Workshops that turn pipe, tube and bored castings need to support the free end of work whose hole is too large for a pointed centre. They need a bull nose live centre: a broad cone that fits a lathe tailstock and revolves with the work.

The operator wipes the taper, pushes the centre into the quill by hand, winds the cone into the deburred bore and locks the quill. Bores change from job to job, and the cone must centre each without adapters. Coolant and chips fall on it all day. A toolroom must be able to open it and renew its bearings.

It fits a Morse taper 3 socket to ISO 296: Ø23.825 mm at the gauge line, narrowing 0.0502 mm per mm over a depth of 81 mm. The tailstock screw ejects it by pushing on its end. About 3,000 are needed a year.

| Need | Target or limit |
|---|---|
| Bores supported | 36 to 85 mm |
| Load across the axis, on any of these bores | 3,000 N (300 kg of work) |
| Quill thrust, at the same time | 4,500 N |
| Life under both loads | 1,000 hours at 300 rpm |
| Top speed, light work | 2,500 rpm |
| Run-out of the cone | 0.015 mm at most |
| End play, unloaded | 0.03 mm at most |
| Diameter, to clear the tool slide | 110 mm at most |
| Reach in front of the quill | 80 mm at most |
| Mass, for one-handed fitting | 2.6 kg at most |

The designer's answer:

**1. What the pipe does to the cone**

The bore touches the cone on a circle, and that circle moves with the bore. A small bore loads the nose, far from the quill. A large one loads the rim. Both ends need checking with 3,000 N across and 4,500 N of thrust. The life is 1,000 × 60 × 300 = 18 million turns. I rate the centre at 3,530 N and 5,000 N for margin, but the sums below use the brief's loads.

**2. Bearings inside the cone**

A solid cone with a bearing housing behind it is simple. At 75°, covering 36 to 85 mm takes 32 mm of cone. The bearings chosen below take 15 + 3 + 15 + 16 = 49 mm, including a collar. With 5 mm of clearance at the quill that is 86 mm before any walls, over the 80 mm limit. So the head is hollow and turns round a fixed spindle. It reaches 70.5 mm from the quill.

**3. A 75° cone**

Side load tries to push the work off the cone. Holding it takes at least 3,000 × tan 37.5° = 2,300 N of thrust, against 3,000 N for a 90° cone. A 60° cone needs less, but in the same 55 mm head with the same nose it leaves only 4.3 mm of wall over the thrust bearing, where 75° leaves 7.3 mm. I take 75°, from a Ø32 nose to a Ø98 rim. The rim is 12 mm wide, with its back edge rounded at R4 so that nothing catches a sleeve.

**4. Three bearings, each with one main job**

- **Thrust:** a 51205 ball thrust bearing sits between the spindle's collar and a ground floor in the head.
- **Front:** an HK2016 drawn cup needle bearing sits deep in the nose. With a 36 mm bore, the load acts 52.4 mm from the head's back face. The radial bearings act at about 12 and 41.5 mm, so the needles carry 3,000 × 40.4 / 29.5 = 4,100 N. At a catalogue rating of 12.3 kN they last (12.3/4.1)^(10/3) = 39 million turns. A 6000 ball bearing has the same 26 mm outside but is rated at about 4.7 kN, and would last 1.5 million.
- **Rear:** a 32005 taper roller bearing passes over the Morse taper, so the collar can be solid. Its rings separate, so each is pressed into place alone and the end play is set by hand.

Two 32005 bearings could replace all three. The front one would have to sit further back, and their load lines would converge to less than 20 mm apart. Any bearing play would then show more at the nose.

On an 85 mm bore the rear bearing works hardest. Its direct share is 2.1 kN. The uneven push round the bore's edge can add 3,000 × tan 37.5° × 42.5 / 29.5 = 3.3 kN. The total of 5.4 kN is well inside its static rating of 32.5 kN.

**5. A spindle that is also a raceway**

Shank and spindle are one piece of 16MnCr5. The needles run directly on it and need about 58 HRC, so it is case hardened over a tough core.

- **Bending at the quill mouth:** 3,000 × 67.9 / (π × 23.825³ / 32) = 153 MPa.
- **Collar, Ø37 × 3 mm:** the rear rollers' slant adds about 5,400 / (2 × 1.4) = 1,900 N to the thrust. Taken as a plate loaded evenly round the Ø36 ball circle, 6 × 6,400 × 5.8 / (π × 24.4 × 3²) = 323 MPa, ignoring help from the washer and the inner ring.

Both are below the core's yield, about 600 MPa, but the collar's figure holds only for an even load. Its peak under tilt on the largest bore is still to be worked out; if that passes yield, the collar must be thicker. The tail is Ø18, under the taper's size, so dents from the ejector cannot spoil the fit.

**6. A cap that sets the end play**

A C45 cap screws into the head on M56 × 1.5, with 6 mm of engagement. A Ø53 pilot centres it, because a thread alone would not. The cap carries the rear outer ring and the seal. Its flange clamps a shim against the head. Ground 0.01 mm thinner than the gap at zero end play, the shim leaves a light preload, estimated at 600 N. A bare adjusting nut would need no shim, but its setting would depend on the locking alone.

**7. Keeping coolant out**

The nose is closed, with a 4 mm end wall. At the back, a 25 × 35 × 7 seal with a dust lip runs on a ground land. Outside it the cap leaves a gap of about 0.5 mm a side. At 2,500 rpm the lip rubs at π × 0.025 × 2,500 / 60 = 3.3 m/s.

**8. Making 3,000 a year**

Turning from bar suits these round pieces at this volume and needs no dies.

- **Head, 42CrMo4:** turned in two set-ups, so its bores narrow towards the nose. The cone is induction hardened against pipe edges, the piece is blackened, and the seats are ground. Undercuts give the wheel room to run out. At least 4.8 mm of wall stays under the cone.
- **Shank:** turned from both ends, case hardened, blackened and ground between centres. This calls for centre holes and undercut shoulders.
- **Cap:** flange first, then pilot, thread, bearing seat and seal seat in one chucking so that they run true together. Two pin holes are drilled and the cap is blackened.
- **Shim:** laser cut from hardened spring steel strip, deburred and ground on both faces.
- **Bought:** three bearings, seal, lithium grease, thread locker.

**9. Building from the collar outwards**

1. Press the needle cup into the head. Choose a shank whose journal is ground to suit, with 0.005 mm of play.
2. Press the rear inner ring over the tail and against the collar.
3. From the nose end, press on the shaft washer, then add the greased balls and housing washer.
4. Slide the head over the spindle.
5. Press the seal, then the rear outer ring, into the cap.
6. Screw in the cap until end play is gone, measure the gap and grind the shim.
7. Remove the cap, fit the shim, apply thread locker and tighten.
8. Grind the cone as it turns on its own bearings, driven by the cap's pin holes. This removes the summed run-out of rings and seats.

**10. Check against the brief**

| Target | Verdict |
|---|---|
| Morse taper 3 | Met: Ø23.825 at 81 mm from the tail |
| Bores 36 to 85 mm | Met: the cone runs from Ø32.6 to Ø98 |
| 3,000 N across with 4,500 N thrust | Not yet shown on the largest bore, where tilt can crowd the thrust onto one side of the collar: that peak must be calculated before release, then tested; by calculation 323 MPa there if spread evenly, and 153 MPa at the quill mouth |
| 18 million turns | Met by calculation for the needles, at 39 million on the smallest bore; open for the thrust balls on the largest. Rated at 27.6 kN, they reach (27.6/6.4)³ = 80 million if they share their load evenly, but their life under a crowded load needs its own sum |
| 2,500 rpm | To be tested for heat |
| Run-out 0.015 mm | To be tested; final grinding aims at 0.01 mm |
| End play 0.03 mm | To be tested; the preload should leave none |
| Diameter 110 mm | Met: 98 mm |
| Reach 80 mm | Met: 70.5 mm |
| Mass 2.6 kg | Met: about 2.3 kg |
| Coolant and chips | To be tested |
| Renewable bearings | Met, but the shim must be ground to the new gap, a new needle cup must be gauged to suit the journal, a worn journal means a new shank, and the cone must be ground again afterwards |

These weak spots remain:

- Quill thrust above the preload slackens the rear bearing. Each 0.01 mm of axial give becomes about 0.003 mm of radial play a side. The give at 4,500 N, and whether it calls for more preload, must be settled before release.
- Grease is a single fill, renewed only by unscrewing the cap.
- Head and shank are matched at the needles, so they are not freely interchangeable.
- Work lengthens as it warms, so the operator must ease the quill.

design.py (build123d, millimetres) builds the pieces and their assembly, and ends with product, the parts list, where each made piece names the folder of its shop programs. Its other words: bodies: what moves as one, the first standing still; joins: how the copies of a body hold; joints: a tree, each at 0 in the pose drawn; order: each copy with the way it comes from, and how far; show: about six seconds of the product at work; stands: false if it is held, hung or bolted down; mounted: what a wall, door or bench holds; part_of: the larger machine; yearly: how many are made in a year; spec: the ratings, loads, sizes and flows of such a product.

FILE: design.py
"""Bull nose live centre, MT3, 75 degrees: a cone that turns on three bearings round a fixed Morse shank."""
import math

from build123d import *


# Bought parts
REAR_BORE, REAR_OD, REAR_W, REAR_OUTER_W = 25, 47, 15, 11.5  # taper roller bearing 32005
ROLLER_D, ROLLER_L, ROLLERS, ROLLER_LEAN, ROLLER_TAPER = 5.2, 10.2, 19, 14, 2
APEX, ROLLER_REACH = 65.2, 74.4  # its cones meet this far behind it; from there to a roller's middle
FRONT_BORE, FRONT_OD, FRONT_W = 20, 26, 16  # drawn cup needle bearing HK2016
NEEDLE_D, NEEDLE_L, NEEDLES, CUP_T = 2, 12.6, 26, 1
THRUST_BORE, THRUST_OD, THRUST_H = 25, 47, 15  # thrust ball bearing 51205
THRUST_CLEAR_BORE, BALL_D, BALLS = 27, 8.731, 11
BALL_CIRCLE = (THRUST_BORE + THRUST_OD) / 2
SEAL_OD, SEAL_W = 35, 7  # DIN 3760 AS for a shaft of 25; it passes through the rear outer ring
RING_R = 0.6  # on the bearings' rings

# Fits and corners
PRESS = 0.02  # interference of the N6 and N7 seats: the outer rings turn under the load, so they are tight
SNUG = 0.01  # interference of the rear inner ring (k5) and the shaft washer (j6); both lie against the collar
NEEDLE_PLAY = 0.005  # the front journal is ground to suit the needles of the pressed-in cup
PILOT_PLAY = 0.02  # H6/h7, the cap in the head
UNDERCUT_W, UNDERCUT_DEPTH, UNDERCUT_RAMP = 2.5, 0.3, 1.1  # DIN 509 E, where the grinding wheel runs out
SHORT_UNDERCUT_W, SHORT_UNDERCUT_RAMP = 1.3, 0.4  # under the thin shaft washer
LEAD_L, LEAD_DEPTH = 1.1, 0.3  # 15 degrees into each press seat
CORNER_R, CHAMFER, EDGE_BREAK = 0.6, 0.5, 0.3

# Head, from its back face; it is blackened, and the cone is then ground bright
HEAD_D, HEAD_L, RIM_W, CONE_ANGLE = 98, 55, 12, 75
RIM_R, NOSE_R = 4, 1
CONE_SLOPE = math.tan(math.radians(CONE_ANGLE / 2))
NOSE_D = HEAD_D - 2 * (HEAD_L - RIM_W) * CONE_SLOPE
THREAD_D, THREAD_PITCH = 56, 1.5  # M56 x 1.5, ISO 261
THREAD_CLEAR_D, RUN_OUT = THREAD_D + 0.5, 3  # counterbore before the thread and relief behind it
PILOT_SEAT_D, SEAT_Z, SEAT_FLOOR = 53, 12, 20  # centres the cap
COLLAR_D, COLLAR_T = 37, 3  # on the spindle, between rear bearing and thrust bearing
THRUST_Z = REAR_W + COLLAR_T  # the rear bearing begins level with the back face
THRUST_ROOM_D, THRUST_FLOOR = THRUST_OD + 1, THRUST_Z + THRUST_H  # the ground floor backs the whole housing washer
FRONT_SEAT_D, FRONT_Z = FRONT_OD - PRESS, THRUST_FLOOR + 0.5
FRONT_FLOOR = FRONT_Z + FRONT_W + 1.5  # room behind the cup for a puller's claws

# Shim, between the cap's flange and the head
SHIM_BORE, SHIM_OD = THREAD_CLEAR_D, 64
SHIM = 0.5  # 0.35 to 0.75, ground 0.01 thinner than the gap at which the end play is gone, for about 600 N of preload

# Cap, from its back face; it carries the rear outer ring and is drawn tight on the shim, which so sets the bearings
CAP_D, FLANGE_T, CAP_R = 65, 10, 2.5
THREAD_END, CAP_L, THREAD_CHAMFER = FLANGE_T + 10.5, FLANGE_T + 18, 1
PILOT_D = PILOT_SEAT_D - PILOT_PLAY
REAR_SEAT_D, REAR_SEAT_Z = REAR_OD - PRESS, FLANGE_T + SHIM
SHOULDER_BORE = 41  # clears the cage, and lets a puller behind the outer ring
CAP_BORE, SEAL_Z, SEAL_SEAT_L = REAR_BORE + 1, 1.5, 7.5
REAR_LEAD_Z, SEAL_MOUTH_Z = REAR_SEAT_Z + REAR_OUTER_W, SEAL_Z + SEAL_SEAT_L
PIN_D, PIN_DEPTH, PIN_CIRCLE, PINS = 5, 5, 52, 2  # for a face pin spanner

# Shank, from its tail; the undersize tail takes the ejector and stays black
GAUGE_D, GAUGE_Z, TAPER = 23.825, 81, 0.0502  # Morse taper 3, ISO 296 / DIN 228
TAPER_END = GAUGE_Z + 5
TAIL_D, TAIL_L, TAIL_R, TAPER_START = 18, 8, 3, 10
TAPER_SMALL_D = GAUGE_D - TAPER * (GAUGE_Z - TAPER_START)
TAPER_BIG_D = GAUGE_D + TAPER * (TAPER_END - GAUGE_Z)
LAND_D, LAND_Z = REAR_BORE - 0.05, TAPER_END + 1  # h11 for the seal; the rear inner ring passes over it freely
HEAD_Z = TAPER_END + REAR_SEAT_Z
LAND_END, COLLAR_Z = HEAD_Z - 1, HEAD_Z + REAR_W
END_CHAMFER = 1  # leads the spindle into the needles
COLLAR_CHAMFER = 1  # lets a puller's knives behind the rear inner ring
REAR_JOURNAL_D = REAR_BORE + SNUG
STEP_Z, SHANK_L = HEAD_Z + THRUST_FLOOR - 1, HEAD_Z + FRONT_Z + FRONT_W
JOURNALS = [  # diameter, shoulder, end, width and ramp of the undercut, chamfer
    (THRUST_BORE + SNUG, HEAD_Z + THRUST_Z, STEP_Z, SHORT_UNDERCUT_W, SHORT_UNDERCUT_RAMP, CHAMFER),
    (FRONT_BORE - NEEDLE_PLAY, STEP_Z, SHANK_L, UNDERCUT_W, UNDERCUT_RAMP, END_CHAMFER),
]
CENTRE_D, CENTRE_MOUTH, CENTRE_DEPTH = 2.5, 5.3, 5  # DIN 332 A at both ends

UP = (Align.CENTER, Align.CENTER, Align.MIN)


def circle_at(builder, d, z):
    """The round edge of diameter d at height z."""
    return builder.edges().filter_by(GeomType.CIRCLE).sort_by(lambda e: abs(2 * e.radius - d) + abs(e.arc_center.Z - z))[0]


def make_head():
    with BuildPart() as head:
        with BuildSketch(Plane.XZ):
            Polygon((0, 0), (HEAD_D / 2, 0), (HEAD_D / 2, RIM_W), (NOSE_D / 2, HEAD_L), (0, HEAD_L), align=None)
        revolve(axis=Axis.Z)
        fillet(circle_at(head, HEAD_D, 0), RIM_R)
        fillet(circle_at(head, NOSE_D, HEAD_L), NOSE_R)
        # Counterbore, thread and its relief, room for the thrust bearing
        for d, start, end in [(THREAD_CLEAR_D, 0, RUN_OUT), (THREAD_D, 0, SEAT_Z), (THREAD_CLEAR_D, SEAT_Z - RUN_OUT, SEAT_Z),
                              (THRUST_ROOM_D, 0, THRUST_FLOOR)]:
            with Locations((0, 0, start)):
                Cylinder(d / 2, end - start, align=UP, mode=Mode.SUBTRACT)
        fillet([circle_at(head, THREAD_CLEAR_D, SEAT_Z), circle_at(head, THRUST_ROOM_D, THRUST_FLOOR)], CORNER_R)
        # Seats for the cap's pilot and the needle bearing, each undercut at its floor
        for d, floor in [(PILOT_SEAT_D, SEAT_FLOOR), (FRONT_SEAT_D, FRONT_FLOOR)]:
            root = d / 2 + UNDERCUT_DEPTH
            with BuildSketch(Plane.XZ):
                Polygon((0, 0), (d / 2, 0), (d / 2, floor - UNDERCUT_W), (root, floor - UNDERCUT_W + UNDERCUT_RAMP),
                        (root, floor), (0, floor), align=None)
            revolve(axis=Axis.Z, mode=Mode.SUBTRACT)
            fillet(circle_at(head, 2 * root, floor), CORNER_R)
        with Locations((0, 0, THRUST_FLOOR)):
            Cone(FRONT_SEAT_D / 2 + LEAD_DEPTH, FRONT_SEAT_D / 2, LEAD_L, align=UP, mode=Mode.SUBTRACT)
        mouths = [(THREAD_CLEAR_D, 0), (PILOT_SEAT_D, SEAT_Z), (THRUST_ROOM_D, SEAT_FLOOR)]
        chamfer([circle_at(head, d, z) for d, z in mouths], CHAMFER)
    return head.part


def make_shank():
    with BuildPart() as shank:
        # Tail, taper, seal land, rear journal with its undercut, collar
        root = REAR_JOURNAL_D / 2 - UNDERCUT_DEPTH
        with BuildSketch(Plane.XZ):
            Polygon((0, 0), (TAIL_D / 2, 0), (TAIL_D / 2, TAIL_L), (TAPER_SMALL_D / 2, TAPER_START), (TAPER_BIG_D / 2, TAPER_END),
                    (LAND_D / 2, LAND_Z), (LAND_D / 2, LAND_END), (REAR_JOURNAL_D / 2, HEAD_Z),
                    (REAR_JOURNAL_D / 2, COLLAR_Z - UNDERCUT_W), (root, COLLAR_Z - UNDERCUT_W + UNDERCUT_RAMP), (root, COLLAR_Z),
                    (COLLAR_D / 2, COLLAR_Z), (COLLAR_D / 2, COLLAR_Z + COLLAR_T), (0, COLLAR_Z + COLLAR_T), align=None)
        revolve(axis=Axis.Z)
        fillet(circle_at(shank, TAIL_D, 0), TAIL_R)
        fillet(circle_at(shank, 2 * root, COLLAR_Z), CORNER_R)
        chamfer(circle_at(shank, COLLAR_D, COLLAR_Z), COLLAR_CHAMFER)
        chamfer(circle_at(shank, COLLAR_D, COLLAR_Z + COLLAR_T), EDGE_BREAK)
        # Journal of the shaft washer and raceway of the needles, each undercut at its shoulder
        for d, shoulder, end, width, ramp, lead in JOURNALS:
            root = d / 2 - UNDERCUT_DEPTH
            with BuildSketch(Plane.XZ):
                Polygon((0, shoulder), (root, shoulder), (root, shoulder + width - ramp),
                        (d / 2, shoulder + width), (d / 2, end), (0, end), align=None)
            revolve(axis=Axis.Z)
            fillet(circle_at(shank, 2 * root, shoulder), CORNER_R)
            chamfer(circle_at(shank, d, end), lead)
        # Centre holes
        with Locations(Rot(180, 0, 0), Pos(0, 0, SHANK_L)):
            CounterSinkHole(CENTRE_D / 2, CENTRE_MOUTH / 2, CENTRE_DEPTH, counter_sink_angle=60)
    return shank.part


def make_cap():
    with BuildPart() as cap:
        for d, length in [(CAP_D, FLANGE_T), (THREAD_D, THREAD_END), (PILOT_D, CAP_L)]:
            Cylinder(d / 2, length, align=UP)
        fillet(circle_at(cap, CAP_D, 0), CAP_R)
        chamfer(circle_at(cap, CAP_D, FLANGE_T), EDGE_BREAK)
        chamfer(circle_at(cap, THREAD_D, THREAD_END), THREAD_CHAMFER)
        for d, start in [(CAP_BORE, 0), (SHOULDER_BORE, SEAL_MOUTH_Z)]:
            with Locations((0, 0, start)):
                Cylinder(d / 2, CAP_L, align=UP, mode=Mode.SUBTRACT)
        # Seats for the rear outer ring and the seal, each with its lead-in
        for d, floor, lead in [(REAR_SEAT_D, REAR_SEAT_Z, REAR_LEAD_Z), (SEAL_OD, SEAL_Z, SEAL_MOUTH_Z - LEAD_L)]:
            with BuildSketch(Plane.XZ):
                Polygon((0, floor), (d / 2, floor), (d / 2, lead), (d / 2 + LEAD_DEPTH, lead + LEAD_L),
                        (d / 2 + LEAD_DEPTH, CAP_L), (0, CAP_L), align=None)
            revolve(axis=Axis.Z, mode=Mode.SUBTRACT)
        chamfer([circle_at(cap, CAP_BORE, 0), circle_at(cap, PILOT_D, CAP_L)], CHAMFER)
        with PolarLocations(PIN_CIRCLE / 2, PINS):
            Cylinder(PIN_D / 2, PIN_DEPTH, align=UP, mode=Mode.SUBTRACT)
    return cap.part


def make_ring(bore, outside, width):
    with BuildPart() as ring:
        with BuildSketch():
            Circle(outside / 2)
            Circle(bore / 2, mode=Mode.SUBTRACT)
        extrude(amount=width)
    return ring.part


def make_shim():
    return make_ring(SHIM_BORE, SHIM_OD, SHIM)


def rear_cone_r(angle, z):
    """Radius at height z of one of the rear bearing's cones."""
    return (APEX + z) * math.tan(math.radians(angle))


def make_rear_outer_ring():
    with BuildPart() as ring:
        Cylinder(REAR_OD / 2, REAR_OUTER_W, align=UP)
        fillet(circle_at(ring, REAR_OD, 0), RING_R)
        Cone(*[rear_cone_r(ROLLER_LEAN + ROLLER_TAPER, z) + 0.04 for z in (0, REAR_OUTER_W)], REAR_OUTER_W, align=UP, mode=Mode.SUBTRACT)
    return ring.part


def make_rear_inner_ring():
    """With its rollers and their cage, which are drawn fast to it"""
    low, high = 0.13 * REAR_W, 0.81 * REAR_W  # the raceway lies between two ribs
    r_low, r_high = [rear_cone_r(ROLLER_LEAN - ROLLER_TAPER, z) + 0.05 for z in (low, high)]
    small_rib, large_rib = r_low + 0.12 * ROLLER_D, r_high + 0.35 * ROLLER_D
    cage = [(rear_cone_r(ROLLER_LEAN, z) + out * ROLLER_D, z) for z, out in [(low - 1, 0.1), (low - 1, 0.2), (high + 1, 0.2), (high + 1, 0.1)]]
    with BuildPart() as ring:
        with BuildSketch(Plane.XZ):
            Polygon(*cage, align=None)
        revolve(axis=Axis.Z)
        with PolarLocations(0, ROLLERS), Locations(Pos(0, 0, -APEX) * Rot(0, ROLLER_LEAN, 0) * Pos(0, 0, ROLLER_REACH)):
            Cone(*[(ROLLER_REACH + end * ROLLER_L / 2) * math.tan(math.radians(ROLLER_TAPER)) for end in (-1, 1)], ROLLER_L)
        with BuildSketch(Plane.XZ):
            Polygon((REAR_BORE / 2, 0), (small_rib, 0), (small_rib, low), (r_low, low), (r_high, high), (large_rib, high),
                    (large_rib, REAR_W), (REAR_BORE / 2, REAR_W), align=None)
        revolve(axis=Axis.Z)
        fillet(circle_at(ring, REAR_BORE, REAR_W), RING_R)
    return ring.part


def make_needle_cup():
    with BuildPart() as cup:
        Cylinder(FRONT_OD / 2, FRONT_W)
        fillet(cup.edges().filter_by(GeomType.CIRCLE), 0.8 * CUP_T)
        Cylinder(FRONT_OD / 2 - CUP_T, FRONT_W - 2 * CUP_T, mode=Mode.SUBTRACT)
        Cylinder(FRONT_BORE / 2 + 0.2 * NEEDLE_D, FRONT_W, mode=Mode.SUBTRACT)  # the lips keep the cage in
    return cup.part


def make_needles():
    middle = (FRONT_BORE + NEEDLE_D) / 2
    with BuildPart() as needles:
        Cylinder(middle + 0.25 * NEEDLE_D, FRONT_W - 2 * CUP_T - 0.2)  # cage
        Cylinder(middle - 0.2 * NEEDLE_D, FRONT_W, mode=Mode.SUBTRACT)
        with PolarLocations(middle, NEEDLES):
            Cylinder(NEEDLE_D / 2, NEEDLE_L)
    return needles.part


def make_thrust_washer(bore, outside):
    with BuildPart() as washer:
        add(make_ring(bore, outside, (THRUST_H - 0.55 * BALL_D) / 2))
        fillet(washer.edges().filter_by(GeomType.CIRCLE).group_by(Axis.Z)[0], RING_R)
        with Locations((0, 0, THRUST_H / 2 + 0.02 * BALL_D - 0.02)):
            Torus(BALL_CIRCLE / 2, 0.52 * BALL_D, mode=Mode.SUBTRACT)  # raceway
    return washer.part


def make_thrust_balls():
    with BuildPart() as balls:
        Cylinder(BALL_CIRCLE / 2 + 0.58 * BALL_D, 0.35 * BALL_D)  # cage
        Cylinder(BALL_CIRCLE / 2 - 0.58 * BALL_D, THRUST_H, mode=Mode.SUBTRACT)
        with PolarLocations(BALL_CIRCLE / 2, BALLS):
            Sphere(BALL_D / 2)
    return balls.part


def make_seal():
    # Out from the shaft, and up from the air side; the lips are drawn as they sit on the land
    room = (SEAL_OD - LAND_D) / 2
    case = [(room - 0.5, 0), (room, 0.7), (room, SEAL_W - 0.7), (room - 0.5, SEAL_W), (room - 1.3, SEAL_W), (room - 1.3, 2)]
    lip = [(2.1, 2), (1.8, 3), (2.1, 4), (2.5, 5.6), (2.1, 6.6), (1.6, 6.6), (0, 5), (1.4, 2)]
    dust_lip = [(1.4, 1.3), (0, 0.7), (0, 0.3), (1.5, 0)]
    with BuildPart() as seal:
        with BuildSketch(Plane.XZ):
            Polygon(*[(LAND_D / 2 + r, z) for r, z in case + lip + dust_lip], align=None)
            with Locations((LAND_D / 2 + 2.4, 4.6)):
                Circle(0.5)  # garter spring
        revolve(axis=Axis.Z)
    return seal.part


if __name__ == "__main__":
    assembly = Compound(children=[
        Location((0, 0, 0)) * make_shank(),  # Shank-1
        Location((0, 0, HEAD_Z)) * make_head(),  # Head-1
        Location((0, 0, TAPER_END)) * make_cap(),  # Cap-1
        Location((0, 0, HEAD_Z - SHIM)) * make_shim(),  # Shim-1
        Location((0, 0, TAPER_END + SEAL_Z)) * make_seal(),  # Shaft seal-1
        Location((0, 0, HEAD_Z)) * make_rear_inner_ring(),  # Rear bearing inner ring-1
        Location((0, 0, HEAD_Z)) * make_rear_outer_ring(),  # Rear bearing outer ring-1
        Location((0, 0, HEAD_Z + THRUST_Z)) * make_thrust_washer(THRUST_BORE, THRUST_OD - 0.2),  # Thrust bearing shaft washer-1
        Location((0, 0, HEAD_Z + THRUST_Z + THRUST_H / 2)) * make_thrust_balls(),  # Thrust bearing balls-1
        Location((0, 0, HEAD_Z + THRUST_FLOOR), (180, 0, 0)) * make_thrust_washer(THRUST_CLEAR_BORE, THRUST_OD),  # Thrust bearing housing washer-1
        Location((0, 0, HEAD_Z + FRONT_Z + FRONT_W / 2)) * make_needles(),  # Front bearing needles-1
        Location((0, 0, HEAD_Z + FRONT_Z + FRONT_W / 2)) * make_needle_cup(),  # Front bearing outer ring-1
    ])

BEARING_STEEL = {"material": "bearing steel 100Cr6", "finish": "ground steel"}
REAR_BEARING = {"bought": "taper roller bearing 32005, 25 x 47 x 15", **BEARING_STEEL}
THRUST_BEARING = {"bought": "thrust ball bearing 51205, 25 x 47 x 15", **BEARING_STEEL}
FRONT_BEARING = {"bought": "drawn cup needle bearing HK2016, 20 x 26 x 16", **BEARING_STEEL}
ON_AXIS = {"at": [0, 0, HEAD_Z], "axis": [0, 0, 1]}
FROM_TAIL, FROM_NOSE = {"from": [0, 0, -1], "travel": SHANK_L}, {"from": [0, 0, 1], "travel": HEAD_L}
MID_CONE = [(HEAD_D + NOSE_D) / 4, 0, HEAD_Z + (RIM_W + HEAD_L) / 2]
SMALLEST_BORE = [NOSE_D / 2 + NOSE_R * CONE_SLOPE, 0, HEAD_Z + HEAD_L - NOSE_R]

product = {
    "name": "Bull nose live centre MT3",
    "yearly": 3000,
    "pieces": {
        # Rim, back, nose face and tail stay black; a piece has one finish
        "Shank": {"folder": "shank", "material": "case-hardening steel 16MnCr5", "finish": "ground steel"},
        "Head": {"folder": "head", "material": "alloy steel 42CrMo4", "finish": "ground steel", "threads": [
            {"male": False, "d": THREAD_D, "pitch": THREAD_PITCH, "from": [0, 0, RUN_OUT], "to": [0, 0, SEAT_Z - RUN_OUT]}]},
        "Cap": {"folder": "cap", "material": "steel C45", "finish": "blackened steel", "threads": [
            {"male": True, "d": THREAD_D, "pitch": THREAD_PITCH, "from": [0, 0, FLANGE_T + RUN_OUT], "to": [0, 0, THREAD_END]}]},
        "Shim": {"folder": "shim", "material": "spring steel", "finish": "ground steel"},
        "Shaft seal": {"bought": "rotary shaft seal 25 x 35 x 7, type AS, nbr", "material": "rubber NBR", "finish": "black rubber", "grams": 7},
        # The three open bearings share one fill of lithium grease, which isn't drawn
        "Rear bearing inner ring": {**REAR_BEARING, "grams": 74},
        "Rear bearing outer ring": {**REAR_BEARING, "grams": 36},
        "Thrust bearing shaft washer": {**THRUST_BEARING, "grams": 42},
        "Thrust bearing balls": {**THRUST_BEARING, "grams": 28},
        "Thrust bearing housing washer": {**THRUST_BEARING, "grams": 41},
        "Front bearing needles": {**FRONT_BEARING, "grams": 9},
        "Front bearing outer ring": {**FRONT_BEARING, "material": "case-hardened sheet steel", "grams": 10},
    },
    "bodies": {
        "shank": ["Shank-1", "Rear bearing inner ring-1", "Thrust bearing shaft washer-1"],
        "head": ["Head-1", "Cap-1", "Shim-1", "Shaft seal-1", "Rear bearing outer ring-1", "Thrust bearing housing washer-1",
                 "Front bearing outer ring-1"],
        "cage": ["Thrust bearing balls-1"],
        "needles": ["Front bearing needles-1"],
    },
    "joins": [
        ["Rear bearing inner ring-1", "Shank-1", "press"],
        ["Thrust bearing shaft washer-1", "Shank-1", "press"],
        ["Rear bearing outer ring-1", "Cap-1", "press"],
        ["Front bearing outer ring-1", "Head-1", "press"],
        ["Shaft seal-1", "Cap-1", "press"],
        # Medium thread locker locks and seals the thread, and lets go to a spanner
        ["Cap-1", "Head-1", "glue"],
    ],
    "joints": [
        {"name": "spin", "type": "hinge", "on": "shank", "moves": "head", **ON_AXIS},
        {"name": "orbit", "type": "hinge", "on": "shank", "moves": "cage", **ON_AXIS},
        {"name": "needle orbit", "type": "hinge", "on": "head", "moves": "needles", **ON_AXIS},
    ],
    # Each ring is pressed by its own face onto or into one piece; shank, head and cap then go together by hand
    "order": [
        {"put": ["Shank-1"]},
        {"put": ["Rear bearing inner ring-1"], **FROM_TAIL},
        {"put": ["Thrust bearing shaft washer-1", "Thrust bearing balls-1", "Thrust bearing housing washer-1"], **FROM_NOSE},
        {"group": "cone", "steps": [
            {"put": ["Head-1"]},
            {"put": ["Front bearing needles-1", "Front bearing outer ring-1"], **FROM_TAIL}]},
        {"put": ["@cone"], **FROM_NOSE},
        {"put": ["Shim-1"], **FROM_TAIL},
        {"group": "closure", "steps": [
            {"put": ["Cap-1"]},
            {"put": ["Shaft seal-1"], **FROM_NOSE},
            {"put": ["Rear bearing outer ring-1"], **FROM_NOSE}]},
        {"put": ["@closure"], **FROM_TAIL},
        # The head's last step follows here: the cone is ground as it turns on these bearings, to 0.01 of run-out
    ],
    "show": [{"move": {"spin": 1440, "orbit": 720, "needle orbit": -660}, "seconds": 6, "steady": True}],
    "stands": False,
    "mounted": ["Shank-1"],
    "part_of": "lathe tailstock",
    "spec": {
        "size": [HEAD_D, HEAD_D, HEAD_Z + HEAD_L],
        "grams": 2300,
        "mates": [["Shank-1", "MT3 shank"]],
        "loads": [
            {"on": "Head-1", "newtons": 3530, "way": [-1, 0, 0], "at": MID_CONE},  # the whole weight of 360 kg of work
            {"on": "Head-1", "newtons": 3530, "way": [-1, 0, 0], "at": SMALLEST_BORE},  # the same work, with the smallest bore
            {"on": "Head-1", "newtons": 5000, "way": [0, 0, -1], "at": [0, 0, MID_CONE[2]]},  # thrust of the quill
        ],
    },
}
